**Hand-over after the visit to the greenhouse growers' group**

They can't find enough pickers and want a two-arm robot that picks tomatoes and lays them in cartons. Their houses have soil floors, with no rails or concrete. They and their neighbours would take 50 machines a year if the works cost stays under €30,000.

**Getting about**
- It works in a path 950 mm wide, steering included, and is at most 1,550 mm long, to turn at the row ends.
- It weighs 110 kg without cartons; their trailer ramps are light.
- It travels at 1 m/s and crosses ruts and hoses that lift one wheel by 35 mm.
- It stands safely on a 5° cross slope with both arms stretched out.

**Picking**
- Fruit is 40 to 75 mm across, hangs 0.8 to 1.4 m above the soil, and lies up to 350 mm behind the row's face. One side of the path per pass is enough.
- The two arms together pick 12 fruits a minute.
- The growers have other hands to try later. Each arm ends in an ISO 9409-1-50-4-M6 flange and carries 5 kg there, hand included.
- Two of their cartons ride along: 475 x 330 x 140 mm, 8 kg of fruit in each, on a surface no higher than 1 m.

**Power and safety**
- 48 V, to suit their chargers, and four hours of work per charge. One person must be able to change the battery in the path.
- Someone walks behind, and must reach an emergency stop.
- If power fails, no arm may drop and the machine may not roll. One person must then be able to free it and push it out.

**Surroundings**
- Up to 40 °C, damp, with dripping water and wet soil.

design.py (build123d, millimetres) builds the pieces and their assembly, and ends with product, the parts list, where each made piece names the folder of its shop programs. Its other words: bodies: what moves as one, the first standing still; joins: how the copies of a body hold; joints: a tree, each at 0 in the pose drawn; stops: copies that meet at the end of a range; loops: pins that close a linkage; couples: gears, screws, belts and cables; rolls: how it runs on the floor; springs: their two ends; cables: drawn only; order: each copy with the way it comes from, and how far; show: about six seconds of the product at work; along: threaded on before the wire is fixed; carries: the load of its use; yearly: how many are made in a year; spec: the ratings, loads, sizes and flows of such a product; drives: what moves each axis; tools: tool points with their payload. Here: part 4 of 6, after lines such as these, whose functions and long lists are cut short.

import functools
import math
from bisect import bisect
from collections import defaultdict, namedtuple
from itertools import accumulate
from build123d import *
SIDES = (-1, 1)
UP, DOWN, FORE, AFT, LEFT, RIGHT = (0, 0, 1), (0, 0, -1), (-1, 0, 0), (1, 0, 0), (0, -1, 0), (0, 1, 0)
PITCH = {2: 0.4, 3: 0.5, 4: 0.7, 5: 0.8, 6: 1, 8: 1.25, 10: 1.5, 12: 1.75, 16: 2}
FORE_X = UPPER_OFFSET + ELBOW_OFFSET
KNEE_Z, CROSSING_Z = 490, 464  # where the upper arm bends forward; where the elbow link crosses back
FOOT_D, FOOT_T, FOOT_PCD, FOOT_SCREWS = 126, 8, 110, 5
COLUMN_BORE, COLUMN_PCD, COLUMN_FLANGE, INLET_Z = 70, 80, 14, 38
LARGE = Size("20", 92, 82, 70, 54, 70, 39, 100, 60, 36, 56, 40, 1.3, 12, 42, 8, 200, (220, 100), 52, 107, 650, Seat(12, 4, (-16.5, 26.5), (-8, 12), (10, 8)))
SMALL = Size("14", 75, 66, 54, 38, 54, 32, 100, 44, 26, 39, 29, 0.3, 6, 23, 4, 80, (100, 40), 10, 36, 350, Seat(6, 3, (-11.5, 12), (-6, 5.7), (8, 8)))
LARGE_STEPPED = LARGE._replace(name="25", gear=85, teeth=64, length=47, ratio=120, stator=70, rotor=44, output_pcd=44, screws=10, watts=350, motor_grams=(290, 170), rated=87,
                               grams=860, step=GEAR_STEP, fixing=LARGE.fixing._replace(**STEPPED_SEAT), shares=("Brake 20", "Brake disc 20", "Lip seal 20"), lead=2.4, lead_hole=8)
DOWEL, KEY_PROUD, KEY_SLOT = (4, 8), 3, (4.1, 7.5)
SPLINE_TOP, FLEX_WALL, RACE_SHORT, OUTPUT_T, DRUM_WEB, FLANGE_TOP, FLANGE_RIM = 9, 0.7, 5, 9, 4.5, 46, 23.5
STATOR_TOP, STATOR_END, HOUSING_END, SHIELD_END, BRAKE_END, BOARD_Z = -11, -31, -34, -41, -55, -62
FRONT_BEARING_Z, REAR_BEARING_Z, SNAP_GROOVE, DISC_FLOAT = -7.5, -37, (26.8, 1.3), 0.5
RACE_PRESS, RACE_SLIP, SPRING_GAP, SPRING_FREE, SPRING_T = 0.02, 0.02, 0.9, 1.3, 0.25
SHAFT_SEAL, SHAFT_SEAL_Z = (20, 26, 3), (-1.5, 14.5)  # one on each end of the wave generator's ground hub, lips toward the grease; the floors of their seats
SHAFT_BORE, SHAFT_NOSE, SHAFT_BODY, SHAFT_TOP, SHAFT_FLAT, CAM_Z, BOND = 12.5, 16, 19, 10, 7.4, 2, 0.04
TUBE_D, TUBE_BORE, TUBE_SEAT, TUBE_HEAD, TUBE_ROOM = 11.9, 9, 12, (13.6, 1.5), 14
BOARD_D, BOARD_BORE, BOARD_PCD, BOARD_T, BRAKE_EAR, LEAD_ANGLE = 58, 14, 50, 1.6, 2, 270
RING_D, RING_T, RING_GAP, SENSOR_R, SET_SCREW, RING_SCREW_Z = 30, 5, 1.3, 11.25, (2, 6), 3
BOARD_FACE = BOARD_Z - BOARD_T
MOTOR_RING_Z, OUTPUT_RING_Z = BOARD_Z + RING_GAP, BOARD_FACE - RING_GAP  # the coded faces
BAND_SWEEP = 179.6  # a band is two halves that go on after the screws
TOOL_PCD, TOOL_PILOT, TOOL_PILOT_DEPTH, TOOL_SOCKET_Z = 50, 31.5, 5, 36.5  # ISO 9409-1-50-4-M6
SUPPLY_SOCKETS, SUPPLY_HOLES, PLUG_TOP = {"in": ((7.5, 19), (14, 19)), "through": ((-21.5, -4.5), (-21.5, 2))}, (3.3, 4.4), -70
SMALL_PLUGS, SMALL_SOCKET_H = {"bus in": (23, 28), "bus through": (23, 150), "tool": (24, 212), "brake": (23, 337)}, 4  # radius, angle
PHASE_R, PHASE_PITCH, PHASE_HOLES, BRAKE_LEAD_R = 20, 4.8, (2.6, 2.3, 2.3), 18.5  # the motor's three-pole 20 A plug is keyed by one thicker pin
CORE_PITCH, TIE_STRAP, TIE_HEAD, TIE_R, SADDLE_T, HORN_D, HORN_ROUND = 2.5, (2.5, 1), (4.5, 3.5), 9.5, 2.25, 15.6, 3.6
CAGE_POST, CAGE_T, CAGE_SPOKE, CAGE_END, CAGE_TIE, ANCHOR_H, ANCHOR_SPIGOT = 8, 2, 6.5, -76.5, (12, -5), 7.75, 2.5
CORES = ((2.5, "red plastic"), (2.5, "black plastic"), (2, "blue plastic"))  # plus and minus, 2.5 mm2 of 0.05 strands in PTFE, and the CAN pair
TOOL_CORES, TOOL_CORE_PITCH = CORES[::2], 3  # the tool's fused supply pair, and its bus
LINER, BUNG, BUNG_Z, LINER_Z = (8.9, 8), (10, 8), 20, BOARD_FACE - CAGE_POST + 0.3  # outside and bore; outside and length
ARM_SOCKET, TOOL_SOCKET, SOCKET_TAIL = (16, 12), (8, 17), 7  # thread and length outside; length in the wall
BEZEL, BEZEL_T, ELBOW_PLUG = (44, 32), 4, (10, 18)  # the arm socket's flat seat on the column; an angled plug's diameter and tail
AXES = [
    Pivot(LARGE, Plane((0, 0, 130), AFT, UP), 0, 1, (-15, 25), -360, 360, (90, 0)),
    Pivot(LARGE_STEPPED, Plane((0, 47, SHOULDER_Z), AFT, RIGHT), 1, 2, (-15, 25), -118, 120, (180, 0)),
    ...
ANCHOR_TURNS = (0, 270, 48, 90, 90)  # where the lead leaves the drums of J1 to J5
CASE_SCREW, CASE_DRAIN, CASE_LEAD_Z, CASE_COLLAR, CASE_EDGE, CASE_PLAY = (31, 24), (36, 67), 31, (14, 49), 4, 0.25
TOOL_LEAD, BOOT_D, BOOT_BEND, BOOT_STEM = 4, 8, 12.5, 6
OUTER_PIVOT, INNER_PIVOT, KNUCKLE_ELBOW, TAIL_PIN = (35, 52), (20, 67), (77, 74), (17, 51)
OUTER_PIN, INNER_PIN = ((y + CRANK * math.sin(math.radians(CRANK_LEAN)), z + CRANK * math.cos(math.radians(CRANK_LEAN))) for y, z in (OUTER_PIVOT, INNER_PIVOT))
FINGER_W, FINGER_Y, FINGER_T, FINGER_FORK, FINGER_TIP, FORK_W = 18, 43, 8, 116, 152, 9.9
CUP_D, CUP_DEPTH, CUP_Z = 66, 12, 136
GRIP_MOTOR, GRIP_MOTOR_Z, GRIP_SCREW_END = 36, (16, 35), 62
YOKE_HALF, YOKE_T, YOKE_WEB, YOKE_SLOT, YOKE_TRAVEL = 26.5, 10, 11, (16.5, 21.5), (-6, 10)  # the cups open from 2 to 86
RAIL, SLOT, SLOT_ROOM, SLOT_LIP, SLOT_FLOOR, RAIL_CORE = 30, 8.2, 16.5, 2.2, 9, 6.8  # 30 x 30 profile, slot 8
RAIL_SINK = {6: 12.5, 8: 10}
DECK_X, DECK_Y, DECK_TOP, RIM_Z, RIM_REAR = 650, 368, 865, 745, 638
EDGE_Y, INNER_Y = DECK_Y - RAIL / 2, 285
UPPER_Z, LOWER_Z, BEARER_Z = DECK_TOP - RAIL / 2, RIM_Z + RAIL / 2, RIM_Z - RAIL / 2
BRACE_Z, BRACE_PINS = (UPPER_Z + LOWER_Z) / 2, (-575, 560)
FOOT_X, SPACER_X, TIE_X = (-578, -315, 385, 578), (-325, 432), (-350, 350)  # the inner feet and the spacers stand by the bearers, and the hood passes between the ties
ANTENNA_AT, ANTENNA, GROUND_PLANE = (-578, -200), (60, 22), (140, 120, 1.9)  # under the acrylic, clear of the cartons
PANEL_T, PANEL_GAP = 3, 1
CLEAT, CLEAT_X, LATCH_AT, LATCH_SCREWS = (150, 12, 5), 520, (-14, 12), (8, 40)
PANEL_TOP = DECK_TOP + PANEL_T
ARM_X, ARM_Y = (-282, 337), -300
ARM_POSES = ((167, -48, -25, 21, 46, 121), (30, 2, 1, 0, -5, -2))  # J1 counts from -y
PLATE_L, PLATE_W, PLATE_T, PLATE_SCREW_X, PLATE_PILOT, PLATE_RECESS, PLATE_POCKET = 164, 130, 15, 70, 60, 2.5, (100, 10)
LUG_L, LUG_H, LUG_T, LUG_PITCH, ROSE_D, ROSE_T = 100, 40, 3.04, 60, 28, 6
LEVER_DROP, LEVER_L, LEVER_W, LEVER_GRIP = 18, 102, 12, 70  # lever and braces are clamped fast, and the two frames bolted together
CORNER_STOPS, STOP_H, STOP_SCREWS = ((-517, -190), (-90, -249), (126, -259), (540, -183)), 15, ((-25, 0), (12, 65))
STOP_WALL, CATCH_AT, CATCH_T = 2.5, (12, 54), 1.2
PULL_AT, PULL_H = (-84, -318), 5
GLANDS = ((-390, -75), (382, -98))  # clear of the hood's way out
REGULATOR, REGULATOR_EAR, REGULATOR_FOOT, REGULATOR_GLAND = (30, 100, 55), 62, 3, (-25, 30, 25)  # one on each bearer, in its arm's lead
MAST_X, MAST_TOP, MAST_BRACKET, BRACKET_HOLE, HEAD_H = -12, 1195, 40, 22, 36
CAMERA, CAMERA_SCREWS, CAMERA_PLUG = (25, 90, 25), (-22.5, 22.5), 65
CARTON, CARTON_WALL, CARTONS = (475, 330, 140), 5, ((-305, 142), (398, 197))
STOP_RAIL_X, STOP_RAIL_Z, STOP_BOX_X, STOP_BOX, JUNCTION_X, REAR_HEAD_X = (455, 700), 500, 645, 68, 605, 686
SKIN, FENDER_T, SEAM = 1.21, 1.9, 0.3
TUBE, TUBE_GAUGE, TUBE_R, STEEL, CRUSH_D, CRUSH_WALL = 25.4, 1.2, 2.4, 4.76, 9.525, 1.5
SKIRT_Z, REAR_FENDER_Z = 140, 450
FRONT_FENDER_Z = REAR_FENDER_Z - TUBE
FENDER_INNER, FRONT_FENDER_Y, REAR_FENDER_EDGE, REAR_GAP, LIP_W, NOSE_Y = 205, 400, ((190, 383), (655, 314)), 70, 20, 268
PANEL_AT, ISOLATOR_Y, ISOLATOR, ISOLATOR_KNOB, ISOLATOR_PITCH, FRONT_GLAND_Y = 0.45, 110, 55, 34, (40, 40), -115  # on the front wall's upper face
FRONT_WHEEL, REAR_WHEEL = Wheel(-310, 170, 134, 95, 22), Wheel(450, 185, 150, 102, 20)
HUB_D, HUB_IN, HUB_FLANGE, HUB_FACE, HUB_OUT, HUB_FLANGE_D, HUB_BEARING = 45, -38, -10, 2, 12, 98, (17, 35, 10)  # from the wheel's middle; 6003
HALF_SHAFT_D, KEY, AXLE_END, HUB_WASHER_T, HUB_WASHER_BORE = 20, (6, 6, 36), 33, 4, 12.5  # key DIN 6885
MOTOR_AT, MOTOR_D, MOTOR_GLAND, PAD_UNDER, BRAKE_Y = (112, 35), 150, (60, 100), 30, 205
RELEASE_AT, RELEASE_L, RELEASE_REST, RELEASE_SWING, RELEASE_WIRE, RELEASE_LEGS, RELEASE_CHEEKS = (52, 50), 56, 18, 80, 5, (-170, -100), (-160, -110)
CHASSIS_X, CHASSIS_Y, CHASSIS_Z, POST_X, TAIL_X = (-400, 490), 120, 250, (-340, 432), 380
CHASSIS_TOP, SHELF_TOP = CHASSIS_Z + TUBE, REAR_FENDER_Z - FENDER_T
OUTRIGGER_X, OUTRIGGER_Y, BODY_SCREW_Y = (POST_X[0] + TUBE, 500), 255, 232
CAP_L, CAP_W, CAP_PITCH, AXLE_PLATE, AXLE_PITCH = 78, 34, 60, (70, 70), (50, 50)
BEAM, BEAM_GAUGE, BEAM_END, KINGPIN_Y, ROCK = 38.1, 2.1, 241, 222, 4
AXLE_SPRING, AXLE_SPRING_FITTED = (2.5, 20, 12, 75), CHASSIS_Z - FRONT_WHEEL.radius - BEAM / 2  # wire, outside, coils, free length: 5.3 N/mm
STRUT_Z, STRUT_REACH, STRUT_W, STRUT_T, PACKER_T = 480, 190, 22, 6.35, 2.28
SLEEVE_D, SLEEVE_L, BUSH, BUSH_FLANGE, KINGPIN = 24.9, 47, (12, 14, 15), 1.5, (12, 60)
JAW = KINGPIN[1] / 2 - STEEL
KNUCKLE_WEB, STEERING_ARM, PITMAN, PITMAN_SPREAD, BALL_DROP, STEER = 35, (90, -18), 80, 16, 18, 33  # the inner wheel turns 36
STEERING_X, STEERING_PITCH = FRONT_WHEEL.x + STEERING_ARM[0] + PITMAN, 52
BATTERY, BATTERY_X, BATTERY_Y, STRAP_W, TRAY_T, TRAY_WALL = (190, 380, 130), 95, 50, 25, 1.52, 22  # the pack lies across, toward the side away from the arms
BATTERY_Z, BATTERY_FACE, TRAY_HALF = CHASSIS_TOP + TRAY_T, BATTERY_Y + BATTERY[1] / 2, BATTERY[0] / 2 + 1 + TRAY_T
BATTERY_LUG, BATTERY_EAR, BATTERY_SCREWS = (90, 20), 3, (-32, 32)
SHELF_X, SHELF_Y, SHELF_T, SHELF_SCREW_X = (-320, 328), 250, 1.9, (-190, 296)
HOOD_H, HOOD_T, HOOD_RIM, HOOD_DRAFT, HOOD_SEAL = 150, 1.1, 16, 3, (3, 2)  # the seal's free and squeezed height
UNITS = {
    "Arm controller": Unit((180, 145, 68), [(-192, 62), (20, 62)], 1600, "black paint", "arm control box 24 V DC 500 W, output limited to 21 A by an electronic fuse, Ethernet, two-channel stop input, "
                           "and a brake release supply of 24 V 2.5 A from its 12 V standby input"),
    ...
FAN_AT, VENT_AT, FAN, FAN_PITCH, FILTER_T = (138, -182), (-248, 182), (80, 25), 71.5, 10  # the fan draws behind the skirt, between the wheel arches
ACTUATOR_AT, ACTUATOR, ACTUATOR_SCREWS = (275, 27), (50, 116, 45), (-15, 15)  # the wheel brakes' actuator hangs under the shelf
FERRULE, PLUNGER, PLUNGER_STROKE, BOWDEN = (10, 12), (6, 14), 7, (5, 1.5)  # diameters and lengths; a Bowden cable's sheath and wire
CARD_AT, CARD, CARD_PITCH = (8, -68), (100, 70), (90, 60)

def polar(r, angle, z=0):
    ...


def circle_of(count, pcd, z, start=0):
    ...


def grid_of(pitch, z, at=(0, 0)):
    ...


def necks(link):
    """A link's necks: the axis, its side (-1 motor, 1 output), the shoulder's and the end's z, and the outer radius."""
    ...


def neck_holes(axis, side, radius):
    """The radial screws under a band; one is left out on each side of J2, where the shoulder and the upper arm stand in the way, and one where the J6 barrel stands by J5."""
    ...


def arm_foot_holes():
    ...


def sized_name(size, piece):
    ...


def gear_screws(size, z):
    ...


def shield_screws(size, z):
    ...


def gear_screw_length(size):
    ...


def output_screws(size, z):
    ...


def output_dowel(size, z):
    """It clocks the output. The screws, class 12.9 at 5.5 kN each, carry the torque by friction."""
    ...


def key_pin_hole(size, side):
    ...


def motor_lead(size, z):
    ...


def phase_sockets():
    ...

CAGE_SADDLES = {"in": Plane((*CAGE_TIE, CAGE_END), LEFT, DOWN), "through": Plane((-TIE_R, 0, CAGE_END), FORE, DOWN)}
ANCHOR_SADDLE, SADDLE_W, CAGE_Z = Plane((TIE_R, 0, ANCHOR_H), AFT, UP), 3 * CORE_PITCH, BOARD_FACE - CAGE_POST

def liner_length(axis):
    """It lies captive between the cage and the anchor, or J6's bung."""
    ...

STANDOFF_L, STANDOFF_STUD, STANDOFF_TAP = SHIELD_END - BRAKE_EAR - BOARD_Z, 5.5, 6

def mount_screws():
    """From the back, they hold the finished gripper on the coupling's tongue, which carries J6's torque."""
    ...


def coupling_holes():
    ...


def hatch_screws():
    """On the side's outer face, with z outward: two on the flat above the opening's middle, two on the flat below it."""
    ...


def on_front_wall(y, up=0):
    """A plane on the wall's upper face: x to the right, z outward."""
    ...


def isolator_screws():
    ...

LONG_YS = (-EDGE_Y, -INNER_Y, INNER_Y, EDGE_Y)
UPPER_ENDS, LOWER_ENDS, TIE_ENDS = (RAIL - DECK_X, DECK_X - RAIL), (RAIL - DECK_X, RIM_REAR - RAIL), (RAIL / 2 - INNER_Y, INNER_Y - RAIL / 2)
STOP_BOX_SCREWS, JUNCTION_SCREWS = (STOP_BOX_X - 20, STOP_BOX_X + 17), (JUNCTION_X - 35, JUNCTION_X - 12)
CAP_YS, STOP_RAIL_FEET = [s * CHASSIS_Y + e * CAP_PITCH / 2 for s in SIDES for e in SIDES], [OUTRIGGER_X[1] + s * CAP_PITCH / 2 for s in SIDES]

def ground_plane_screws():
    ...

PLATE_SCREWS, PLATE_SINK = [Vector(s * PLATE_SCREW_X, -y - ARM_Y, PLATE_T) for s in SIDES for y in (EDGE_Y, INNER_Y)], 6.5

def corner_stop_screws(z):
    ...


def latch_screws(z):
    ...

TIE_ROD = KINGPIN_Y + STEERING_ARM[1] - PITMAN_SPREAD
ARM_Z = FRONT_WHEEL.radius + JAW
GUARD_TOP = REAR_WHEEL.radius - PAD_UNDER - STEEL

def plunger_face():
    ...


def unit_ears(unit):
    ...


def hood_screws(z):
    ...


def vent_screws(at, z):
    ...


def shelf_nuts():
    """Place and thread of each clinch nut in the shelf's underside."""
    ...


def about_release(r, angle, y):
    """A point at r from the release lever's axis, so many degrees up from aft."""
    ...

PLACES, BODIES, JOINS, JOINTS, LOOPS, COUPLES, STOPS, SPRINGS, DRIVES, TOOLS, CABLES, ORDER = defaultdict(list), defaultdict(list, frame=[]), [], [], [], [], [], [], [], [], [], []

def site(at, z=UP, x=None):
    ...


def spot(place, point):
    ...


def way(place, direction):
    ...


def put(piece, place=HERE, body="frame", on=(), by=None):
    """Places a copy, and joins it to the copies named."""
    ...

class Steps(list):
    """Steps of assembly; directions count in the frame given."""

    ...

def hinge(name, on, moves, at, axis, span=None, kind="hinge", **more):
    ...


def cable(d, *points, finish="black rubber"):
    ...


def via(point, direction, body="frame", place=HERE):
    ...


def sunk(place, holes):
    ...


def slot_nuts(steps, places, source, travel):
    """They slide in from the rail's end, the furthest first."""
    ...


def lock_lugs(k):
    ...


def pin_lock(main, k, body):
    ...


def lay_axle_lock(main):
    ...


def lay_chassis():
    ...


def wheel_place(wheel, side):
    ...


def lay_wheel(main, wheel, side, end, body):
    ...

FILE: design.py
def lay_front_axle(main):
    x, z, weld = FRONT_WHEEL.x, FRONT_WHEEL.radius, Steps()
    beam = weld(put("Front beam", Pos(x, 0, z), "front beam"))
    weld([put("Lock lug", place, "front beam", beam, "weld") for place in lock_lugs(0)], UP, 20)
    pivots = [site((x, 0, z), FORE), *(Pos(x, s * KINGPIN_Y, z) for s in SIDES)]
    sleeves = [weld(put("Pivot sleeve", p, "front beam", beam, "weld"), way(p, UP), 50) for p in pivots]
    for pivot, sleeve in zip(pivots, sleeves):
        for s in SIDES:
            weld(put("Bush", pivot * site((0, 0, s * SLEEVE_L / 2), (0, 0, s)), "front beam", sleeve, "press"), way(pivot, (0, 0, s)), 20)
    for s, hand, pivot in zip(SIDES, ("left", "right"), pivots[1:]):
        body, fork, out = f"{hand} knuckle", Steps(), (0, s, 0)
        knuckle = fork(put(body.capitalize(), pivot, body))
        fork(put("Stub axle", wheel_place(FRONT_WHEEL, s), body, knuckle, "weld"), out, 10)
        weld(fork.aside(body), out, 60)
        weld(put("Kingpin", pivot * Pos(0, 0, JAW + STEEL), body), UP, 80)
        weld(put("Lock nut M10", pivot * site((0, 0, -JAW - STEEL), DOWN), body), DOWN, 20)
    for s in SIDES:
        foot = Vector(x, s * CHASSIS_Y, z + BEAM / 2)
        SPRINGS.append({"copy": main(put("Axle spring", Pos(foot)), DOWN, 70), "from": ["front beam", foot], "to": ["frame", foot + (0, 0, AXLE_SPRING_FITTED)]})
    lock = lay_axle_lock(main)
    main(weld.aside("front axle"), DOWN, 70)
    main(put("Kingpin", pivots[0] * Pos(0, 0, JAW + STEEL)), FORE, 80)
    main(put("Lock nut M10", pivots[0] * site((0, 0, -JAW - STEEL), DOWN)), AFT, 20)
    pin_lock(main, 0, "front beam")
    hinge("axle pivot", "frame", "front beam", (x, 0, z), AFT, [-ROCK, ROCK], holds_by=lock)
    STOPS.extend({"joint": "axle pivot", "at": s * ROCK, "between": [beam, f"Bump stop-{k + 1}"]} for k, s in enumerate(SIDES))
    motor = main([put("Steering motor", Pos(STEERING_X, 0, CHASSIS_Z)), put("Steering shaft", Pos(STEERING_X, 0, ARM_Z), "pitman")], UP, 80)
    main.screws("Button screw M6x12", [site(p, DOWN) for p in grid_of((STEERING_PITCH,) * 2, CHASSIS_Z - STEEL, (STEERING_X, 0))])
    pitman = Steps(Pos(STEERING_X, 0, ARM_Z))
    pitman(put("Pitman hub", pitman.frame, "pitman", pitman(put("Pitman arm", pitman.frame, "pitman")), "weld"), UP, 10)
    main(put("Steering key", pitman.frame, "pitman"), AFT, 10)
    main(pitman.aside("pitman"), DOWN, 60)
    main(put("Hub washer", Pos(STEERING_X, 0, ARM_Z - 1 - HUB_WASHER_T), "pitman"), DOWN, 25)
    main(put("Lock nut M12", site((STEERING_X, 0, ARM_Z - 1 - HUB_WASHER_T), DOWN), "pitman"), DOWN, 25)
    hinge("steering", "frame", "pitman", (STEERING_X, 0, ARM_Z), UP, [-STEER, STEER])
    STOPS.extend({"joint": "steering", "at": -s * STEER, "between": ["Pitman arm-1", f"Steering stop-{k + 1}"]} for k, s in enumerate(SIDES))
    DRIVES.append({"joint": "steering", "by": motor, "rated": 20, "peak": 36, "speed": 60, "brake": False})  # the worm locks itself; the board allows 9 A for a moment, 5 A steadily
    for k, (s, hand) in enumerate(zip(SIDES, ("left", "right"))):
        knuckle, rod, wheel, out, place = f"{hand} knuckle", f"{hand} tie rod", f"{hand} front wheel", (0, s, 0), wheel_place(FRONT_WHEEL, s)
        balls = [Vector(STEERING_X - PITMAN, s * y, ARM_Z - BALL_DROP) for y in (PITMAN_SPREAD, PITMAN_SPREAD + TIE_ROD)]
        main([put("Tie rod", site(balls[0], UP, (s, 0, 0)), rod), *(put("Ball stud", Pos(p), body) for p, body in zip(balls, ("pitman", knuckle)))], DOWN, 25)
        main([put("Lock nut M8", Pos(p + (0, 0, BALL_DROP + STEEL)), body) for p, body in zip(balls, ("pitman", knuckle))], UP, 14)
        hinge(f"{hand} kingpin", "front beam", knuckle, (x, s * KINGPIN_Y, z), UP)
        hinge(rod, "pitman", rod, balls[0], UP, kind="ball")
        LOOPS.append({"between": [rod, knuckle], "at": balls[1], "axis": UP, "type": "ball"})
        hub, seats = Steps(place), (HUB_IN, HUB_OUT - HUB_BEARING[2])
        shell = hub(put("Front hub", place, wheel))
        for seat, source in zip(seats, (DOWN, UP)):
            if source == UP:
                hub(put("Hub spacer", place, knuckle), UP, 45)
            hub([put("Wheel bearing outer", place * Pos(0, 0, seat), wheel, shell, "press"), put("Wheel bearing inner", place * Pos(0, 0, seat), knuckle)], source, 15)
        main(hub.aside(f"{hand} hub"), out, 80)
        lay_wheel(main, FRONT_WHEEL, s, "Front", wheel)
        hinge(wheel, knuckle, wheel, place.position, LEFT)


def lay_rear_axle(main):
    centre, weld, hands = Pos(REAR_WHEEL.x, 0, REAR_WHEEL.radius), Steps(), ("left rear wheel", "right rear wheel")
    shafts = [put("Half shaft", wheel_place(REAR_WHEEL, s), body) for s, body in zip(SIDES, hands)]
    case, lever, *_ = main([put("Transaxle", centre), put("Release lever", centre, "release lever"), put("Traction motor", centre * site((MOTOR_AT[0], 0, MOTOR_AT[1]), RIGHT, AFT)), *shafts,
                            *(put("Calliper", centre * site((0, s * BRAKE_Y, 0), UP, (s, 0, 0))) for s in SIDES)], DOWN, 80)
    hinge("brake release", "frame", "release lever", spot(centre, about_release(0, 0, sum(RELEASE_CHEEKS) / 2)), LEFT, [0, RELEASE_SWING])
    STOPS.extend({"joint": "brake release", "at": end, "between": [lever, case]} for end in (0, RELEASE_SWING))
    main.screws("Cap screw M8x16", [Pos(p) for s in SIDES for p in grid_of(AXLE_PITCH, CHASSIS_Z, (REAR_WHEEL.x, s * CHASSIS_Y))], travel=60)
    guard = weld(put("Motor guard"))
    weld(put("Guard hoop", on=guard, by="weld"), UP, 20)
    weld([put("Guard foot", Pos(REAR_WHEEL.x, s * CHASSIS_Y, GUARD_TOP), on=guard, by="weld") for s in SIDES], UP, 20)
    main(weld.aside("guard"), DOWN, 60)
    main.screws("Cap screw M8x16", [site(p, DOWN) for s in SIDES for p in grid_of(AXLE_PITCH, GUARD_TOP, (REAR_WHEEL.x, s * CHASSIS_Y))[::3]])
    for s, body, shaft in zip(SIDES, hands, shafts):
        place = wheel_place(REAR_WHEEL, s)
        main(put("Axle key", place, body), AFT, 10)
        main(put("Rear hub", place, body), (0, s, 0), 80)
        lay_wheel(main, REAR_WHEEL, s, "Rear", body)
        hinge(body, "frame", body, place.position, LEFT)
        DRIVES.append({"joint": body, "by": [case, shaft], "rated": 18, "peak": 45, "speed": 720, "brake": True, "with": hands[s < 0]})  # one motor, through the differential


SHELF_Z = SHELF_TOP + SHELF_T
CAMERA_PARTS = ("Camera", "Camera window", "Camera plug")


def through_bolts(main, tops, grip):
    main.screws("Button screw M6x40", [Pos(p) for p in tops], travel=45)
    main.screws("Lock nut M6", [site(Vector(p) - (0, 0, grip), DOWN) for p in tops], travel=16)


def on_strut_bolt(end, out, facing=1):
    return site((POST_X[end > 0] + end * out, -CHASSIS_Y, STRUT_Z), (end * facing, 0, 0), (0, end, 0))


def lay_body(main):
    weld = Steps()
    front = weld(put("Front wall"))
    for s, hand in zip(SIDES, ("Left", "Right")):
        side = weld(put(f"{hand} side", on=front, by="weld"), (0, s, 0), 20)
        for p in hatch_screws() * (s > 0):
            weld(put("Clinch nut M4", site(p.offset(-SKIN).origin, -p.z_dir), on=side, by="press"), -p.z_dir, 10)
        wall = weld(put(f"{hand} rear wall", on=[side] + ["Left rear wall-1"] * (s > 0), by="weld"), AFT, 20)
        weld(put(f"{hand} front fender", on=side, by="weld"), DOWN, 300)
        fender = weld(put(f"{hand} rear fender", on=[side, wall], by="weld"), DOWN, 320)
        weld(put(f"{hand} fender lip", on=fender, by="weld"), (0, s, 0), 20)
    weld(put("Seam strip", on=["Left rear wall-1", "Right rear wall-1"], by="weld"), AFT, 20)
    cheeks = weld([put("Nose cheek", Pos(0, s * (NOSE_Y + SKIN / 2), 0), on=front, by="weld") for s in SIDES], FORE, 150)
    weld(put("Nose", on=cheeks, by="weld"), FORE, 90)
    main(weld.aside("body"), UP, 600)
    through_bolts(main, [Vector(x, s * BODY_SCREW_Y, z) for x, z in zip(OUTRIGGER_X, (FRONT_FENDER_Z, REAR_FENDER_Z)) for s in SIDES], FENDER_T + TUBE)


def lay_front_wall(main):
    """The main switch, in reach from the row, and the camera that looks ahead."""
    wall, gland = on_front_wall(0), on_front_wall(FRONT_GLAND_Y)
    out, up = wall.z_dir, wall.y_dir
    main(put("Isolator", on_front_wall(ISOLATOR_Y).offset(-SKIN).location), -out, 25)
    main.screws("Button screw M4x8", [p.location for p in isolator_screws()])
    camera = site(wall.origin + out * (CAMERA[0] / 2) - up * (CAMERA[2] / 2), up, out)
    main([put(name, camera) for name in CAMERA_PARTS], out, 10)
    main.screws("Button screw M3x6", [site(on_front_wall(y).offset(-SKIN).origin, -out) for y in CAMERA_SCREWS])
    main(put("Gland", site(gland.offset(-SKIN).origin, -out)), -out, 15)
    main(put("Gland nut", gland.location), out, 10)


def lay_struts(main):
    for s in SIDES:
        main.append({"put": [put("Button screw M6x45", on_strut_bolt(s, -TUBE / 2, -1))], "path": [(-s * 200, 0, 0), (0, 0, 320)]})
        main(put("Strut packer", on_strut_bolt(s, TUBE / 2)), (s, 0, 0), 22)
        main(put("Deck strut", on_strut_bolt(s, RAIL / 2)), (s, 0, 0), 20)
        main.screws("Lock nut M6", [on_strut_bolt(s, RAIL / 2 + STRUT_T)], travel=14)


def lay_battery(main):
    """The pack slides through the hatch along its tray, until its far end is under the strap and its ear on the lug."""
    main(put("Battery", Pos(BATTERY_X, BATTERY_Y, BATTERY_Z)), RIGHT, 550)
    main.screws("Button screw M6x10", [site((BATTERY_X + x, BATTERY_FACE + BATTERY_EAR, CHASSIS_TOP - BATTERY_LUG[1] / 2), RIGHT) for x in BATTERY_SCREWS])
    main(put("Battery hatch"), RIGHT, 120)
    main.screws("Button screw M4x8", [p.offset(SKIN).location for p in hatch_screws()])

def lay_shelf(main):
    bench = Steps()
    shelf = bench(put("Shelf", Pos(0, 0, SHELF_TOP)))
    bench([put(f"Clinch nut M{d}", site(p + (0, 0, SHELF_TOP), DOWN), on=shelf, by="press") for p, d in shelf_nuts()], DOWN, 10)
    bench([put(name, Pos(*at, SHELF_Z)) for name, unit in UNITS.items() for at in unit.places] + [put("Air filter", Pos(*VENT_AT, SHELF_Z))], UP, 20)
    bench(put("Fan", Pos(*FAN_AT, SHELF_Z + FILTER_T)), UP, 20)
    actuator = Pos(*ACTUATOR_AT, SHELF_TOP)
    bench([put("Brake actuator", actuator), put("Release plunger", actuator, "release plunger")], DOWN, 10)
    hinge("release plunger", "frame", "release plunger", spot(actuator, plunger_face() - (PLUNGER[1] / 2, 0, 0)), AFT, kind="slide")
    COUPLES.append({"follows": "release plunger", "drive": "brake release", "ratio": PLUNGER_STROKE / RELEASE_SWING, "cable": True})
    bench.screws("Button screw M4x8", [Pos(ACTUATOR_AT[0] + x, ACTUATOR_AT[1], SHELF_Z) for x in ACTUATOR_SCREWS], travel=75)
    bench.screws("Button screw M4x8", [Pos(ear + (*at, SHELF_Z)) for unit in UNITS.values() for at in unit.places for ear in unit_ears(unit)], travel=75)
    bench.screws("Button screw M4x8", [Pos(p) for at in (FAN_AT, VENT_AT) for p in vent_screws(at, SHELF_Z + 2)], travel=75)
    bench.screws("Standoff", [Pos(p) for p in grid_of(CARD_PITCH, SHELF_Z, CARD_AT)])
    bench(put("Vehicle board", Pos(*CARD_AT, SHELF_Z + STANDOFF_L)), UP, 60)
    bench.screws("Button screw M3x6", [Pos(p) for p in grid_of(CARD_PITCH, SHELF_Z + STANDOFF_L + BOARD_T, CARD_AT)])
    main(bench.aside("electronics"), UP, 300)
    through_bolts(main, [Vector(x, s * (CHASSIS_Y + TUBE), SHELF_Z) for x in SHELF_SCREW_X for s in SIDES], SHELF_T + TUBE)
    main(put("Hood seal", Pos(0, 0, SHELF_Z), on=shelf, by="glue"), UP, 300)


def close_frame(steps, ends, z):
    for s, x in zip(SIDES, ends):
        steps(put("End rail", site((x + s * RAIL / 2, 0, z), UP, (0, s, 0))), (s, 0, 0), 20)
        steps.screws("Cap screw M8x35", [site((x + s * (RAIL - RAIL_SINK[8]), y, z), (s, 0, 0)) for y in LONG_YS], travel=50)


def lay_camera(steps, foot, look):
    up = way(foot, UP)
    steps(put("Ball head", foot), up, 15)
    place = site(foot.position + up * HEAD_H, up, look)
    steps([put(name, place) for name in CAMERA_PARTS], up, 10)


def regulator_place(k):
    return Pos(POST_X[k], GLANDS[k][1] - REGULATOR_GLAND[1], RIM_Z)


def rail_bracket(side):
    """A bracket's place at an end of the middle rail, and those of its slot nuts in that rail and in the inner rail."""
    place = site((RAIL / 2, side * TIE_ENDS[1], UPPER_Z), FORE, (0, 0, side))
    return place, place * site((0, -BRACKET_HOLE, 0), DOWN, RIGHT), place * site((0, 0, -BRACKET_HOLE), LEFT, UP)


def lay_deck(main):
    deep, flank = RAIL - RAIL_SINK[6], lambda x, s, z, out=0: site((x, s * (DECK_Y + out), z), (0, s, 0), AFT)
    lugs = list(zip(BRACE_PINS, (LOWER_Z, UPPER_Z)))
    lug_nuts = lambda k, s: [flank(lugs[k][0] + e * LUG_PITCH / 2, s, lugs[k][1]) for e in SIDES]
    lower, upper, feet = Steps(), Steps(), [(x, s * INNER_Y) for x in FOOT_X for s in SIDES]
    lower([put(name, Pos(0, s * y, LOWER_Z)) for name, y in (("Lower rail", EDGE_Y), ("Front sleeper", INNER_Y), ("Rear sleeper", INNER_Y)) for s in SIDES])
    slot_nuts(lower, [p for s in SIDES for p in lug_nuts(0, s)] + [Pos(x, -EDGE_Y, RIM_Z + RAIL) for x in SPACER_X], AFT, 1260)
    for x, end in zip(POST_X, (FORE, AFT)):
        slot_nuts(lower, [site((x, y, RIM_Z), DOWN, AFT) for y in LONG_YS], end, 300)
    close_frame(lower, LOWER_ENDS, LOWER_Z)
    lower([put("Deck foot", site((*at, RIM_Z + RAIL), RIGHT, UP)) for at in feet], UP, 20)
    lower.screws("Cap screw M8x35", [site((*at, RIM_Z + RAIL_SINK[8]), DOWN) for at in feet], travel=50)
    lower([put("Bearer", site((x, 0, BEARER_Z), UP, RIGHT)) for x in POST_X], DOWN, 20)
    regulator_nuts = [regulator_place(k) * site((0, s * REGULATOR_EAR, 0), UP, RIGHT) for k in (0, 1) for s in SIDES]
    slot_nuts(lower, regulator_nuts, LEFT, 350)
    lower.screws("Cap screw M6x25", [site((x, y, RIM_Z - deep), DOWN) for x in POST_X for y in LONG_YS], travel=40)
    strut_nuts = [site((x + s * RAIL / 2, e * STRUT_REACH - CHASSIS_Y, BEARER_Z), (s, 0, 0), RIGHT) for s, x in zip(SIDES, POST_X) for e in SIDES]
    slot_nuts(lower, strut_nuts, LEFT, 460)
    main(lower.aside("lower frame"), UP, 50)
    main.screws("Cap screw M6x25", [Pos(x, y, RIM_Z - RAIL_SINK[6]) for x in POST_X for y in CAP_YS], travel=40)
    main.screws("Cap screw M6x14", [p * Pos(0, 0, STRUT_T) for p in strut_nuts])
    main([put("Shunt regulator", regulator_place(k)) for k in (0, 1)], UP, 20)
    main.screws("Button screw M6x10", [p * Pos(0, 0, REGULATOR_FOOT) for p in regulator_nuts])
    upper([put("Tie rail", site((x, 0, UPPER_Z), UP, RIGHT)) for x in TIE_X])
    for s in SIDES:
        upper(put("Upper inner rail", site((0, s * INNER_Y, UPPER_Z), UP, (s, 0, 0))), (0, s, 0), 20)
        slot_nuts(upper, rail_bracket(s)[2:], AFT, 610)
        upper.screws("Cap screw M8x35", [site((x, s * (TIE_ENDS[1] + RAIL - RAIL_SINK[8]), UPPER_Z), (0, s, 0)) for x in TIE_X], travel=50)
    upper([put("Upper side rail", Pos(0, s * EDGE_Y, UPPER_Z)) for s in SIDES], UP, 40)
    plates = [Pos(x, ARM_Y, DECK_TOP) for x in ARM_X]
    slot_nuts(upper, [plate * Pos(p.X, p.Y) for plate in plates for p in PLATE_SCREWS] + lug_nuts(1, -1) + lug_nuts(1, 1) + [flank(MAST_X, 1, UPPER_Z)], AFT, 1000)
    close_frame(upper, UPPER_ENDS, UPPER_Z)
    ground = Pos(*ANTENNA_AT, DECK_TOP - RAIL)
    ground_nuts = [ground * site((*p, 0), DOWN, RIGHT) for p in ground_plane_screws()]
    slot_nuts(upper, ground_nuts, LEFT, 230)
    upper(put("Ground plane", ground * Pos(0, 0, -GROUND_PLANE[2])), DOWN, 10)
    upper.screws("Button screw M6x10", [p * Pos(0, 0, GROUND_PLANE[2]) for p in ground_nuts])
    upper(put("Antenna", ground), UP, 45)
    upper(put("Gland nut", ground * site((0, 0, -GROUND_PLANE[2]), DOWN)), DOWN, 12)
    main(upper.aside("upper frame"), UP, 20)
    main.screws("Cap screw M8x35", [Pos(*at, DECK_TOP - RAIL_SINK[8]) for at in feet], travel=50)
    for s in SIDES:
        out, brace = (0, s, 0), Steps()
        bar = brace(put("Side brace", Pos(0, s * EDGE_Y, BRACE_Z)))
        for e in SIDES * (s < 0):
            brace([put("Rail spacer", site((x, -EDGE_Y, BRACE_Z + e * RAIL / 2), (0, 0, e)), on=bar, by="glue") for x in SPACER_X], (0, 0, e), 10)
        slot_nuts(brace, [flank(x, s, BRACE_Z) for x in BRACE_PINS + (MAST_X,) * (s > 0)], AFT, 1180)
        brace([put("Brace lug", site((x, s * DECK_Y, z), out, (-s * e, 0, 0))) for e, (x, z) in zip(SIDES, lugs)], out, 10)
        for x in BRACE_PINS:
            lever = LUG_T * (s < 0 < x)
            if lever:
                arm = brace(put("Deck lever", flank(x, s, BRACE_Z, LUG_T)), out, 10)
                brace(put("Lever grip", flank(x + LEVER_GRIP + 1.4 - LEVER_L, s, BRACE_Z - LEVER_DROP, 1.5 * LUG_T), on=arm, by="glue"), FORE, 75)
            brace(put("Brace rose", flank(x, s, BRACE_Z, LUG_T + lever)), out, 10)
            brace.screws("Button screw M6x20" if lever else "Button screw M6x16", [flank(x, s, BRACE_Z, LUG_T + lever + ROSE_T)], travel=25)
        main(brace.aside(f"brace {s}"), out, 40)
        main.screws("Button screw M6x10", [p * Pos(0, 0, LUG_T) for k in (0, 1) for p in lug_nuts(k, s)])
    main.screws("Cap screw M6x85", [Pos(x, -EDGE_Y, DECK_TOP - RAIL_SINK[6]) for x in SPACER_X], travel=100)
    main([put("Arm plate", plate) for plate in plates], UP, 20)
    main.screws("Cap screw M6x16", [plate * Pos(p - (0, 0, PLATE_SINK)) for plate in plates for p in PLATE_SCREWS], travel=30)
    mast, bracket = Steps(), Pos(MAST_X, DECK_Y, MAST_TOP)
    mast(put("Camera mast", site((MAST_X, DECK_Y + RAIL / 2, 0), FORE, UP)))
    slot_nuts(mast, [bracket * site((0, 0, -BRACKET_HOLE), LEFT, UP)], UP, 40)
    mast(put("Mast bracket", bracket), LEFT, 10)
    mast.screws("Button screw M6x10", [bracket * site((0, -3, -BRACKET_HOLE), LEFT)])
    lay_camera(mast, bracket * site((0, -BRACKET_HOLE, 0), UP, FORE), LEFT)
    mast.screws("Nut M6", [bracket * site((0, -BRACKET_HOLE, -3), DOWN)])
    main(mast.aside("mast"), RIGHT, 20)
    main.screws("Cap screw M6x25", [flank(MAST_X, 1, z, deep) for z in (BRACE_Z, UPPER_Z)], travel=40)


def lay_hood(main):
    main.append({"put": [put("Hood", Pos(0, 0, SHELF_Z + HOOD_SEAL[1]))], "path": [(0, 0, 240), (0, 17.5, 0), (0, 0, 178), (0, 40, 0), (1050, 0, 0)]})
    for p in hood_screws(SHELF_Z + HOOD_SEAL[1] + HOOD_T):
        main.append({"put": [put("Button screw M4x8", Pos(p))], "path": [(0, 0, 170), (-p.X, -p.Y, 0), (0, 0, 300)]})
    bench = Steps()
    bench(put("Middle rail", site((0, 0, UPPER_Z), UP, RIGHT)))
    for s in SIDES:
        bracket, nut, _ = rail_bracket(s)
        slot_nuts(bench, [nut], (0, s, 0), 40)
        bench(put("Rail bracket", bracket), AFT, 10)
        bench.screws("Button screw M6x10", [nut * Pos(0, 0, 3)])
    main(bench.aside("middle rail"), UP, 40)
    for s in SIDES:
        main.append({"put": [put("Button screw M6x10", rail_bracket(s)[2] * Pos(0, 0, 3))], "path": [(0, -s * 60, 0), (0, 0, 60)]})


def lay_panels(main):
    for k, name in enumerate(("Front panel", "Rear panel")):
        bench, mine = Steps(), lambda x: (x > 0) == k
        panel = bench(put(name, Pos(0, 0, DECK_TOP), on=["Upper inner rail-1", "Upper inner rail-2", f"End rail-{k + 3}"], by="rests"))
        for x, y in (at for at in CORNER_STOPS if mine(at[0])):
            bench(put("Corner stop", Pos(x, y, PANEL_TOP)), UP, 10)
            bench(put("Toggle latch", Pos(x, y, PANEL_TOP) * Pos(*LATCH_AT)), UP, 30)
            catch = Pos(x, y, PANEL_TOP + STOP_H) * Pos(*CATCH_AT)
            bench(put("Latch catch", catch), UP, 10)
            bench.screws("Tapping screw 3.5x13", [catch * Pos(0, 0, CATCH_T)])
        bench.screws("Button screw M3x6", [site(p, DOWN) for p in latch_screws(DECK_TOP) if mine(p.X)])
        cleat_y = INNER_Y - (RAIL + CLEAT[1]) / 2 - PANEL_GAP
        bench([put("Panel cleat", Pos(SIDES[k] * CLEAT_X, s * cleat_y, DECK_TOP - CLEAT[2]), on=panel, by="glue") for s in SIDES], DOWN, 10)
        bench.screws("Tapping screw 3.5x13", [site(p, DOWN) for p in corner_stop_screws(DECK_TOP) if mine(p.X)])
        if mine(PULL_AT[0]):
            bench(put("Panel pull", Pos(*PULL_AT, PANEL_TOP), on=panel, by="glue"), UP, 10)
        bench(put("Gland", Pos(*GLANDS[k], PANEL_TOP)), UP, 15)
        bench(put("Gland nut", site((*GLANDS[k], DECK_TOP), DOWN)), DOWN, 10)
        main.append({"put": [bench.aside(name.lower())], "path": [(0, 0, 26), (SIDES[k] * 32, 0, 0), (0, 140, 0), (SIDES[k] * 700, 0, 0)]})


def lay_stop_rail(main):
    bench, under, over = Steps(), STOP_RAIL_Z - RAIL / 2, STOP_RAIL_Z + RAIL / 2
    bench(put("Stop rail", Pos(0, 0, STOP_RAIL_Z)))
    slot_nuts(bench, [site((REAR_HEAD_X, 0, under), DOWN, AFT)], AFT, 30)
    bench([put(name, Pos(STOP_BOX_X, 0, over)) for name in ("Stop box", "Stop lid", "Stop button")], UP, 10)
    bench.screws("Cap screw M6x25", [site((x, 0, under + RAIL_SINK[6]), DOWN) for x in STOP_BOX_SCREWS], travel=40)
    bench([put(name, site((JUNCTION_X, 0, under), DOWN, AFT)) for name in ("Junction box", "Junction lid")], DOWN, 10)
    bench.screws("Cap screw M6x25", [Pos(x, 0, over - RAIL_SINK[6]) for x in JUNCTION_SCREWS], travel=40)
    lay_camera(bench, site((REAR_HEAD_X, 0, under), DOWN, FORE), AFT)
    main(bench.aside("stop rail"), AFT, 200)
    main.screws("Cap screw M6x25", [Pos(x, 0, over - RAIL_SINK[6]) for x in STOP_RAIL_FEET], travel=40)


def anchor_place(axis, moving):
    return moving * Pos(0, 0, axis.size.length + DRUM_WEB) * Rot(0, 0, ANCHOR_TURNS[AXES.index(axis)] - axis.clock[1])


def lay_cartridge(name, axis, fixed, moving, stays, turns):
    """One joint's cartridge; fixed and moving are the places of its two sides, stays and turns their bodies. Unplugged, cage, rings, board, brake and drum come off by their screws."""
    size, bench, rotor = axis.size, Steps(fixed), f"{name} rotor"
    sized = functools.partial(sized_name, size)

    def set_ring(place, body, tip):
        bench.screws("Set screw M2x6", [place * site((0, tip + SET_SCREW[1], RING_SCREW_Z), RIGHT)], body, 25)

    def tie(place, body, on):
        bench.append({"put": [put("Cable tie", place, body, on, "tie")], "in_place": "tied"})

    def key_pin(side, place, body, on):
        hole = key_pin_hole(size, side)
        seat = place * site(hole.at + hole.along * (DOWEL[1] - KEY_PROUD), -hole.along)
        bench.append({"put": [put("Dowel 4x8", seat, body, on, "press")], "from": way(seat, UP), "travel": 10})

    case = bench(put(sized("Housing"), fixed, stays))
    key_pin(-1, fixed, stays, case)
    front = bench([put("Rotor bearing outer", fixed * Pos(0, 0, FRONT_BEARING_Z), stays), put("Rotor bearing inner", fixed * Pos(0, 0, FRONT_BEARING_Z), rotor)], DOWN, 35)
    bench(put("Snap ring", fixed * Pos(0, 0, FRONT_BEARING_Z), stays, case, "snap"), DOWN, 35)
    stator = bench(put(sized("Stator"), fixed, stays, case, "glue"), DOWN, 25)
    shaft = bench(put("Rotor shaft", fixed, rotor, front[1], "press"), DOWN, 46)
    magnets = bench(put(sized("Rotor"), fixed, rotor, shaft, "glue"), DOWN, 50)
    bench([put("Rotor bearing outer", fixed * Pos(0, 0, REAR_BEARING_Z), stays), put("Rotor bearing inner", fixed * Pos(0, 0, REAR_BEARING_Z), rotor, shaft, "press")], DOWN, 30)
    bench(put("Wave spring", fixed * Pos(0, 0, REAR_BEARING_Z - SPRING_GAP), stays), DOWN, 30)
    bench(put(sized("Shield"), fixed, stays), DOWN, 30)
    bench.screws("Cap screw M3x12", [fixed * site(p, DOWN) for p in shield_screws(size, SHIELD_END)], stays)
    bench(put("Shaft seal", fixed * site((0, 0, SHAFT_SEAL_Z[0]), DOWN), stays, case, "press"), UP, 15)
    cam = bench(put(sized("Wave generator"), fixed, rotor, shaft, "glue"), UP, 16)
    # The reducer comes with its wave generator loose. Tube and dowel are pressed in while the cup is empty, on a hollow anvil under its floor.
    press = Steps(fixed)
    cup, *_ = press([put(sized("Flexspline"), moving, turns), put(sized("Circular spline"), fixed, stays), put(sized("Output bearing"), fixed, stays),
                     put(sized("Reducer seal"), moving * Pos(0, 0, SHAFT_SEAL_Z[1]), turns)])
    tube = press(put("Cable tube", moving, turns, cup, "press"), UP, 110)
    press(put("Dowel 4x8", moving * output_dowel(size, size.length - DOWEL[1] / 2).location, turns, cup, "press"), UP, 10)
    bench(press.aside(f"{name} reducer"), UP, 90)
    heads = [site(p, DOWN) for p in gear_screws(size, SHIELD_END)] if size.step else [Pos(p) for p in gear_screws(size, size.length - RACE_SHORT)]
    bench.screws(f"Cap screw M3x{gear_screw_length(size)}", [fixed * head for head in heads], stays, 46)
    seal = bench(put(sized("Lip seal"), moving * Pos(0, 0, size.step), turns), UP, 45)
    last = axis is AXES[5]
    output = bench(put("Tool flange" if last else sized("Drum"), moving, turns, seal, "press"), UP, 45)
    bench.screws("Cap screw M4x12", [moving * Pos(p) for p in output_screws(size, size.length + DRUM_WEB)], turns)
    if not last:
        key_pin(1, moving, turns, output)
    brake, _ = bench([put(sized("Brake"), fixed, stays), put(sized("Brake disc"), fixed, rotor)], DOWN, 32)
    bench.screws("Standoff", [fixed * site(p, DOWN) for p in circle_of(3, BOARD_PCD, SHIELD_END - BRAKE_EAR)], stays, 25)
    motor_ring, output_ring = fixed * Pos(0, 0, MOTOR_RING_Z), fixed * site((0, 0, OUTPUT_RING_Z), DOWN, FORE)
    bench(put("Motor encoder ring", motor_ring, rotor), DOWN, 16)
    if size in (LARGE, LARGE_STEPPED):
        bench(put("Thermal pad", fixed * Pos(0, 0, BOARD_Z), stays, brake, "glue"), DOWN, 16)
    board = bench(put("Joint board", fixed * site((0, 0, BOARD_Z), DOWN, AFT), stays), DOWN, 10)
    bench.screws("Cage standoff", [fixed * site(p, DOWN) for p in circle_of(3, BOARD_PCD, BOARD_FACE)], stays)
    bench(put("Tail bush", fixed, stays, board, "glue"), DOWN, 12)
    bench(put("Output encoder ring", output_ring, turns), DOWN, 8)
    set_ring(motor_ring, rotor, SHAFT_FLAT - BOND)
    set_ring(output_ring, turns, TUBE_D / 2)
    cage = bench(put("Harness cage", fixed, stays), DOWN, 10)
    bench.screws("Button screw M3x6", [fixed * site(p, DOWN) for p in circle_of(3, BOARD_PCD, CAGE_Z - CAGE_T)], stays)
    bench(put(f"Tube liner {liner_length(axis)}", moving * Pos(0, 0, LINER_Z), turns), UP, 125)
    for plane in CAGE_SADDLES.values():
        tie(fixed * plane.location, stays, cage)
    if last:
        bench(put("Lead bung", moving * Pos(0, 0, BUNG_Z), turns, tube, "press"), UP, 30)
    else:
        place = anchor_place(axis, moving)
        tie(place * ANCHOR_SADDLE.location, turns, bench(put("Lead anchor", place, turns, output, "glue"), UP, 10))
    hinge(rotor, stays, rotor, spot(fixed, (0, 0, STATOR_TOP)), way(fixed, UP))
    COUPLES.append({"follows": rotor, "drive": name, "ratio": -size.ratio, "between": [cam, cup], "unit": True})
    DRIVES.append({"joint": name, "by": [stator, magnets], "rated": size.rated, "peak": size.peak, "speed": 180, "brake": True})
    return bench.aside(name)


def lay_gripper(main, arm, flange, hand):
    yoke, screw, face = f"{arm} yoke", f"{arm} lead screw", way(flange, AFT)
    pin = lambda place, at, length, body, on: put(f"Dowel 4x{length}", place * site((-length / 2, *at), AFT), body, on, "press")
    main(put("Dowel 6x12", flange * Pos(TOOL_PCD / 2, 0, -6.5), hand), way(flange, UP), 10)  # m6 in the flange's H7 hole, and captive between its floor and the gripper's case
    main(put("Coupling", flange, hand), way(flange, UP), 10)
    main.screws("Countersunk screw M6x16", sunk(flange, coupling_holes()[:4]), hand, 35)
    drive, halves = Steps(flange), [(side, flange * Rot(0, 0, turn)) for side, turn in (("right", 0), ("left", 180))]
    motor = drive([put("Gripper motor", flange, hand), put("Gripper screw", flange, screw)])
    nut = drive(put("Yoke", flange * Pos(0, 0, TAIL_PIN[1]), yoke), UP, 16)
    for side, place in halves:
        knuckle = drive(put("Outer knuckle", place, f"{arm} {side} knuckle"), RIGHT if side == "right" else LEFT, 20)
        drive(pin(place, TAIL_PIN, 18, f"{arm} {side} knuckle", knuckle), AFT, 20)
    case = Steps(flange)
    back = case(put("Gripper back", flange, hand))
    case([put("Dowel 4x40", place * site((-20, *at), AFT), hand) for _, place in halves for at in (OUTER_PIVOT, INNER_PIVOT)], AFT, 25)
    case(drive.aside(f"{arm} gripper drive"), AFT, 45)
    case([put("Inner knuckle", place, f"{arm} {side} link") for side, place in halves], AFT, 30)
    case(put("Gripper front", flange, hand), AFT, 45)
    case.screws("Tapping screw 3.5x16", [flange * site((6, s * CASE_SCREW[0], CASE_SCREW[1]), AFT) for s in SIDES], hand, 50)
    case(put("Lead boot", flange * site((0, -CASE_COLLAR[1], CASE_LEAD_Z), LEFT, AFT), hand, back, "glue"), LEFT, 12)
    hinge(f"{arm} grip", hand, screw, spot(flange, (0, 0, GRIP_MOTOR_Z[1])), way(flange, UP), [360 * end / PITCH[6] for end in YOKE_TRAVEL])
    hinge(yoke, hand, yoke, spot(flange, (0, 0, TAIL_PIN[1])), way(flange, DOWN), kind="slide")
    COUPLES.append({"follows": yoke, "drive": f"{arm} grip", "ratio": PITCH[6] / 360, "between": [nut, motor[1]]})
    DRIVES.append({"joint": f"{arm} grip", "by": motor, "rated": 0.12, "peak": 0.3, "speed": 7200, "brake": False})  # the screw locks itself
    for side, place in halves:
        knuckle, link, body, tip = f"{arm} {side} knuckle", f"{arm} {side} link", f"{arm} {side} finger", Steps(place)
        finger = tip(put("Finger", place, body))
        mould = Steps(place * site((0, FINGER_Y, CUP_Z), LEFT))
        stud = mould(put("Cup stud", mould.frame, body))
        mould(put("Cup", mould.frame, body, stud, "overmould"), UP, 10)
        tip(mould.aside(f"{arm} {side} cup"), LEFT, 12)
        case(tip.aside(body), (0, 0.6 if side == "right" else -0.6, 0.8), 45)
        case([pin(place, at, 18, body, finger) for at in (OUTER_PIN, INNER_PIN)], AFT, 22)
        hinge(knuckle, hand, knuckle, spot(place, (0, *OUTER_PIVOT)), face)
        hinge(link, hand, link, spot(place, (0, *INNER_PIVOT)), face)
        hinge(body, knuckle, body, spot(place, (0, *OUTER_PIN)), face)
        LOOPS.extend([{"between": [yoke, knuckle], "at": spot(place, (0, *TAIL_PIN)), "axis": face, "type": "slot", "along": way(place, RIGHT)},
                      {"between": [link, body], "at": spot(place, (0, *INNER_PIN)), "axis": face}])
    main(case.aside(f"{arm} gripper"), way(flange, UP), 12)
    main.screws("Cap screw M4x20", [flange * site(p, FORE) for p in mount_screws()], hand, 40)
    TOOLS.append({"on": back, "at": spot(flange, (0, 0, CUP_Z)), "payload_kg": 4.2})  # 5 kg less the gripper


LINKS = ("frame", "shoulder", "upper arm", "elbow", "forearm", "wrist", "hand")
BANDS = ("Shoulder band", "Shoulder band", "Elbow band", "Elbow band", "Wrist band", "Tool band")
BAND_SEAMS = (135, 90, 100, 90, 0, 90)
Arm = namedtuple("Arm", "frames bodies cartridges outputs")


def lay_arm(main, arm, x, pose):
    frames, bodies, cartridges, outputs = [site((x, ARM_Y, DECK_TOP + PLATE_T), UP, LEFT)], ["frame", *(f"{arm} {link}" for link in LINKS[1:])], [], []
    for axis, angle in zip(AXES, pose):
        frames.append(frames[-1] * axis.plane.location * Rot(0, 0, angle * (axis.output - axis.motor)) * axis.plane.location.inverse())
    base = Steps(frames[0])
    base(put("Column", frames[0]))
    base(put("Arm foot", frames[0]), DOWN, 10)
    base.screws("Countersunk screw M5x16", sunk(frames[0], arm_foot_holes()[FOOT_SCREWS:]))
    inlet = frames[0] * site((-LARGE.skin / 2 - BEZEL_T, 0, INLET_Z), FORE, UP)
    base(put("Socket bezel", inlet), FORE, 10)
    base([put(name, inlet) for name in ("Arm socket", "Arm plug")], FORE, 16)
    main(base.aside(f"{arm} base"), UP, 10)
    main.screws("Countersunk screw M5x16", sunk(frames[0], arm_foot_holes()[:FOOT_SCREWS]))
    shells = [f"Column-{len(PLACES['Column'])}"]
    for k, (axis, angle) in enumerate(zip(AXES, pose)):
        name, outward = f"{arm} J{k + 1}", way(frames[k], axis.plane.z_dir) * (axis.output - axis.motor)
        fixed, moving = (frames[link] * axis.plane.location * Rot(0, 0, clock) for link, clock in zip((axis.motor, axis.output), axis.clock))
        hinge(name, bodies[k], bodies[k + 1], fixed.position, outward, [axis.low - angle, axis.high - angle])
        main(lay_cartridge(name, axis, fixed, moving, bodies[axis.motor], bodies[axis.output]), outward, 85)
        for link in (k, k + 1)[:1 if axis is AXES[5] else 2]:
            if link > k:
                shells.append(main(put(LINKS[link].capitalize(), frames[link], bodies[link]), outward, 70))
            (_, side, _, _, radius), = (neck for neck in necks(link) if neck[0] is axis)
            main.screws(f"Countersunk screw M{axis.size.fixing.d}x{axis.size.fixing.lengths[side > 0]}", sunk(frames[link], neck_holes(axis, side, radius)), bodies[link], 12)
        for turn in (0, 180):
            band = frames[axis.motor] * axis.plane.location * Rot(0, 0, BAND_SEAMS[k] + turn + (180 - BAND_SWEEP) / 2)
            out = way(band, polar(1, BAND_SWEEP / 2))
            path = {1: [out * 22, out * 50 + (0, 0, -42)], 2: [out * 24], 3: [out * 44, way(frames[k], LEFT) * 100]}.get(k, [out * 45])
            main.append({"put": [put(BANDS[k], band, bodies[axis.motor], shells[axis.motor], "glue")], "path": path})  # on adhesive tape, which peels off for service
        cartridges.append(fixed)
        outputs.append(moving)
    outlet = moving * site((0, -SMALL.skin / 2, TOOL_SOCKET_Z), LEFT, AFT)
    main([put("Tool socket", outlet, bodies[6]), put("Tool plug", outlet * Pos(0, 0, TOOL_SOCKET[1]), bodies[6])], way(moving, LEFT), 12)
    lay_gripper(main, arm, moving * Pos(0, 0, FLANGE_TOP), bodies[6])
    return Arm(frames, bodies, cartridges, outputs)


MAIN = Steps()
MAIN(lay_chassis())
for lay in (lay_rear_axle, lay_front_axle, lay_body, lay_front_wall, lay_struts, lay_shelf, lay_stop_rail, lay_deck, lay_battery):
    lay(MAIN)
ARMS = [lay_arm(MAIN, name, x, pose) for name, x, pose in zip(("front", "rear"), ARM_X, ARM_POSES)]
lay_hood(MAIN)
lay_panels(MAIN)
for at, panel in zip(CARTONS, ("Front panel-1", "Rear panel-1")):
    carton = MAIN(put("Carton", Pos(*at, PANEL_TOP), on=panel, by="rests"), UP, 20)
    MAIN(put("Tomatoes", Pos(*at, PANEL_TOP + CARTON_WALL), on=carton, by="rests"), UP, 150)
ORDER.extend(MAIN)


# In the arms the cores lie loose beside each other, so that each twists about its own middle, in a PTFE liner between the two ties of its joint.
LEAD_BEND, CORE_BEND = 11, 3.05  # a lead's radius, and a single core's in diameters
CORE_Z, CORE_ROW = CAGE_END - CORE_PITCH / 2, (-CORE_PITCH, 0, CORE_PITCH)

# The way from tie to tie inside the column, shoulder, upper arm, elbow, forearm and wrist: how far it runs straight from the first, its corners, and how far straight to the second.
LINK_WAYS = [
    (10, [(-20, 28, 32), (6, 28, 32), (-10, -30, 32), (26, -24, 36)], 21),
    (14, [(26, -6, 206), (-12, -28, 226)], 16),
    (20, [(14, 100, 385), (0, 0, 385), (-10, -18, 495)], 30),
    (20, [(FORE_X + 10, 94, CROSSING_Z - 18), (FORE_X - 6, 64, CROSSING_Z - 14)], 24),
    (14, [(FORE_X + 14, -55, 324), (FORE_X - 19, -70, 304), (FORE_X - 19, -71, 280), (FORE_X + 20, -71, 272), (FORE_X + 20, -71, 248), (FORE_X - 5, -68, 245)], 10),
    (6, [(168, 44, 201), (176, 32, 190), (171, 16, 200), (170, 12, 219)], 6),
]


def bends(corners, radius):
    """Point and direction at both ends of a way along straight lines, and at both ends of each of its round bends."""
    points, found = [Vector(c) for c in corners], []
    for p, q, r in zip(points, points[1:], points[2:]):
        u, v = (q - p).normalized(), (r - q).normalized()
        back = radius * math.tan(math.radians(u.get_angle(v)) / 2)
        found += [(q - u * back, u), (q + v * back, v)]
    return [(points[0], points[1] - points[0]), *found, (points[-1], points[-1] - points[-2])]


def on_board(arm, k, corners, d):
    return [via(*p, arm.bodies[AXES[k].motor], arm.cartridges[k]) for p in bends(corners, CORE_BEND * d)]


def backward(cores):
    return [[[body, at, -direction] for body, at, direction in core[::-1]] for core in cores]


def joined(*stretches):
    """Each stretch of the cores starts where the one before it ends."""
    return [[*first, *(point for core in rest for point in core[1:])] for first, *rest in zip(*stretches)]


def side_by_side(points, first, last, offsets=CORE_ROW):
    """The cores' own ways along one way: their row twists evenly from the direction first to last."""
    rows, before = [first], points[0][2]
    for _, _, direction in points[1:]:
        rows.append(rows[-1] - (before + direction) * (rows[-1].dot(direction) / (1 + before.dot(direction))))
        before = direction
    lengths = [0, *accumulate((q[1] - p[1]).length for p, q in zip(points, points[1:]))]
    twist = math.atan2(before.cross(rows[-1]).dot(last), rows[-1].dot(last)) / lengths[-1]
    rows = [row * math.cos(s * twist) + direction.cross(row) * math.sin(s * twist) for s, row, (_, _, direction) in zip(lengths, rows, points)]
    return [[[body, at + row * offset, (direction + direction.cross(row) * (offset * twist * (0 < s < lengths[-1]))).normalized()]
             for s, row, (body, at, direction) in zip(lengths, rows, points)] for offset in offsets]


def small_plug(name):
    return polar(*SMALL_PLUGS[name], BOARD_FACE - SMALL_SOCKET_H)


def to_saddle(arm, k, plug, d, name, offset, lead_in):
    """One core from its plug to its place under a tie of the cage."""
    saddle = CAGE_SADDLES[name]
    return on_board(arm, k, [plug, over(plug, CORE_Z), *(saddle.from_local_coords((x, offset * math.copysign(1, lead_in), CORE_PITCH / 2)) for x in (lead_in, 0))], d)


def from_board(arm, k, name):
    """The plugs pass the liner one after the other, the bus's first, so a lead is made and tested before it goes in."""
    plugs = [*(Vector(*at, PLUG_TOP) for at in SUPPLY_SOCKETS[name]), small_plug(f"bus {name}")]
    return [to_saddle(arm, k, plug, d, name, offset, {"in": -9, "through": 3.5}[name]) for offset, plug, (d, _) in zip(CORE_ROW, plugs, CORES)]


def up_the_tube(arm, k, top, row, offsets=CORE_ROW):
    """From the cage's tie round its horn, and up to the point top, where the cores' row turns with the output."""
    horn, across = on_board(arm, k, [(-TIE_R, 0, CORE_Z), (0, 0, CORE_Z), (0, 0, BOARD_FACE)], CORE_PITCH), way(arm.cartridges[k], RIGHT)
    middle = [via((0, 0, z), UP, arm.bodies[link], arm.cartridges[k]) for z, link in ((HOUSING_END, AXES[k].motor), (FRONT_BEARING_Z, AXES[k].output))]
    return joined(side_by_side(horn, across, across, offsets), side_by_side([horn[-1], *middle, top], across, row, offsets))


def through_joint(arm, k):
    anchor, level = anchor_place(AXES[k], arm.outputs[k]), ANCHOR_H + CORE_PITCH / 2
    horn, row = [via(*p, arm.bodies[AXES[k].output], anchor) for p in bends([(0, 0, -ANCHOR_SPIGOT), (0, 0, level), (TIE_R, 0, level)], CORE_BEND * CORE_PITCH)], way(anchor, RIGHT)
    return joined(from_board(arm, k, "through"), up_the_tube(arm, k, horn[0], row), side_by_side(horn, row, row))


def lead(start, body, frame, link_way, end):
    """Three cores from one board to the next; start and end both run from their plugs to the link."""
    first, corners, last = link_way
    (_, a, u), (_, b, v) = start[1][-1], end[1][-1]
    points = [via(*p, body) for p in bends([a, a + u * first, *(spot(frame, c) for c in corners), b + v * last, b], LEAD_BEND)]
    between = side_by_side(points, (start[2][-1][1] - a).normalized(), (end[2][-1][1] - b).normalized())
    for (d, finish), core in zip(CORES, joined(start, between, backward(end))):
        cable(d, *core, finish=finish)


def round_the_board(arm, k, d, corners, level, plug):
    """A motor's or brake's lead passes outside the board's edge, so that it is unplugged from behind and the board comes off."""
    out = Vector(plug.X, plug.Y).normalized()
    edge, turn = out * max((BOARD_D + d) / 2 + 0.5, plug.dot(out) + 2 * CORE_BEND * d + 0.2), PLUG_TOP - max(5, CORE_BEND * d + 0.1)
    cable(d, *on_board(arm, k, [*corners, over(edge, level), over(edge, turn), over(plug, turn), plug], d), finish="red plastic")


def wire_arm(arm):
    socket = [[via((SOCKET_TAIL - LARGE.skin / 2, y, INLET_Z), AFT, place=arm.frames[0])] for y in CORE_ROW]
    starts, ends = [socket] + [through_joint(arm, k) for k in range(5)], [from_board(arm, k, "in") for k in range(6)]
    starts[5], ends[4] = ends[4], starts[5]  # J5's cartridge lies the other way round
    for stretch in zip(starts, arm.bodies, arm.frames, LINK_WAYS, ends):
        lead(*stretch)
    hand, flange, skin, offsets = arm.bodies[6], arm.outputs[5], SMALL.skin / 2, [s * TOOL_CORE_PITCH / 2 for s in SIDES]
    tails = [to_saddle(arm, 5, small_plug(name), d, "through", offset, 5) for name, (d, _), offset in zip(("tool", "bus through"), TOOL_CORES, offsets)]
    tube = up_the_tube(arm, 5, via((0, 0, BUNG_Z), UP, hand, flange), way(flange, AFT), offsets)
    heads = [[via(*p, hand, flange) for p in bends([(x, 0, BUNG_Z), (x, 0, TOOL_SOCKET_Z), (x, SOCKET_TAIL - skin, TOOL_SOCKET_Z)], CORE_BEND * CORE_PITCH)] for x in offsets]
    for (d, finish), core in zip(TOOL_CORES, joined(tails, tube, heads)):
        cable(d, *core, finish=finish)
    entry, (plug, tail) = FLANGE_TOP + CASE_LEAD_Z, ELBOW_PLUG
    a, b, bow = Vector(tail, -skin - TOOL_SOCKET[1] - plug / 2, TOOL_SOCKET_Z), Vector(tail, -CASE_COLLAR[1] - BOOT_BEND, entry), (entry - TOOL_SOCKET_Z) / 2
    cable(TOOL_LEAD, *(via(at, direction, hand, flange) for at, direction in (
        (a, AFT), ((a + b) / 2 + (bow, 0, 0), UP), (b, FORE), ((BOOT_BEND, b.Y, entry), FORE), ((0, -CASE_COLLAR[1], entry), RIGHT), ((0, -GRIP_MOTOR / 2, entry), RIGHT))))
    for k, axis in enumerate(AXES):
        for n, at in enumerate(phase_sockets(), -1):
            root = motor_lead(axis.size, STATOR_END) + ((axis.size.lead + 0.1) * n, 0, 0)
            round_the_board(arm, k, axis.size.lead, [root, over(root, SHIELD_END - 3), (root.X, -BOARD_D / 2 - 1, BRAKE_END + 1)], BOARD_FACE, Vector(*at, PLUG_TOP))
        root = polar(BRAKE_LEAD_R, SMALL_PLUGS["brake"][1], BRAKE_END)
        round_the_board(arm, k, 1.2, [root, over(root, BRAKE_END - 4)], BRAKE_END - 4, small_plug("brake"))


def port(name, x=0, k=0):
    """A socket on top of a unit."""
    if name == "Vehicle board":
        return Vector(CARD_AT[0] + x[0], CARD_AT[1] + x[1], SHELF_Z + STANDOFF_L + BOARD_T)
    at = UNITS[name].places[k]
    return Vector(at[0] + x, at[1], SHELF_Z + UNITS[name].size[2])
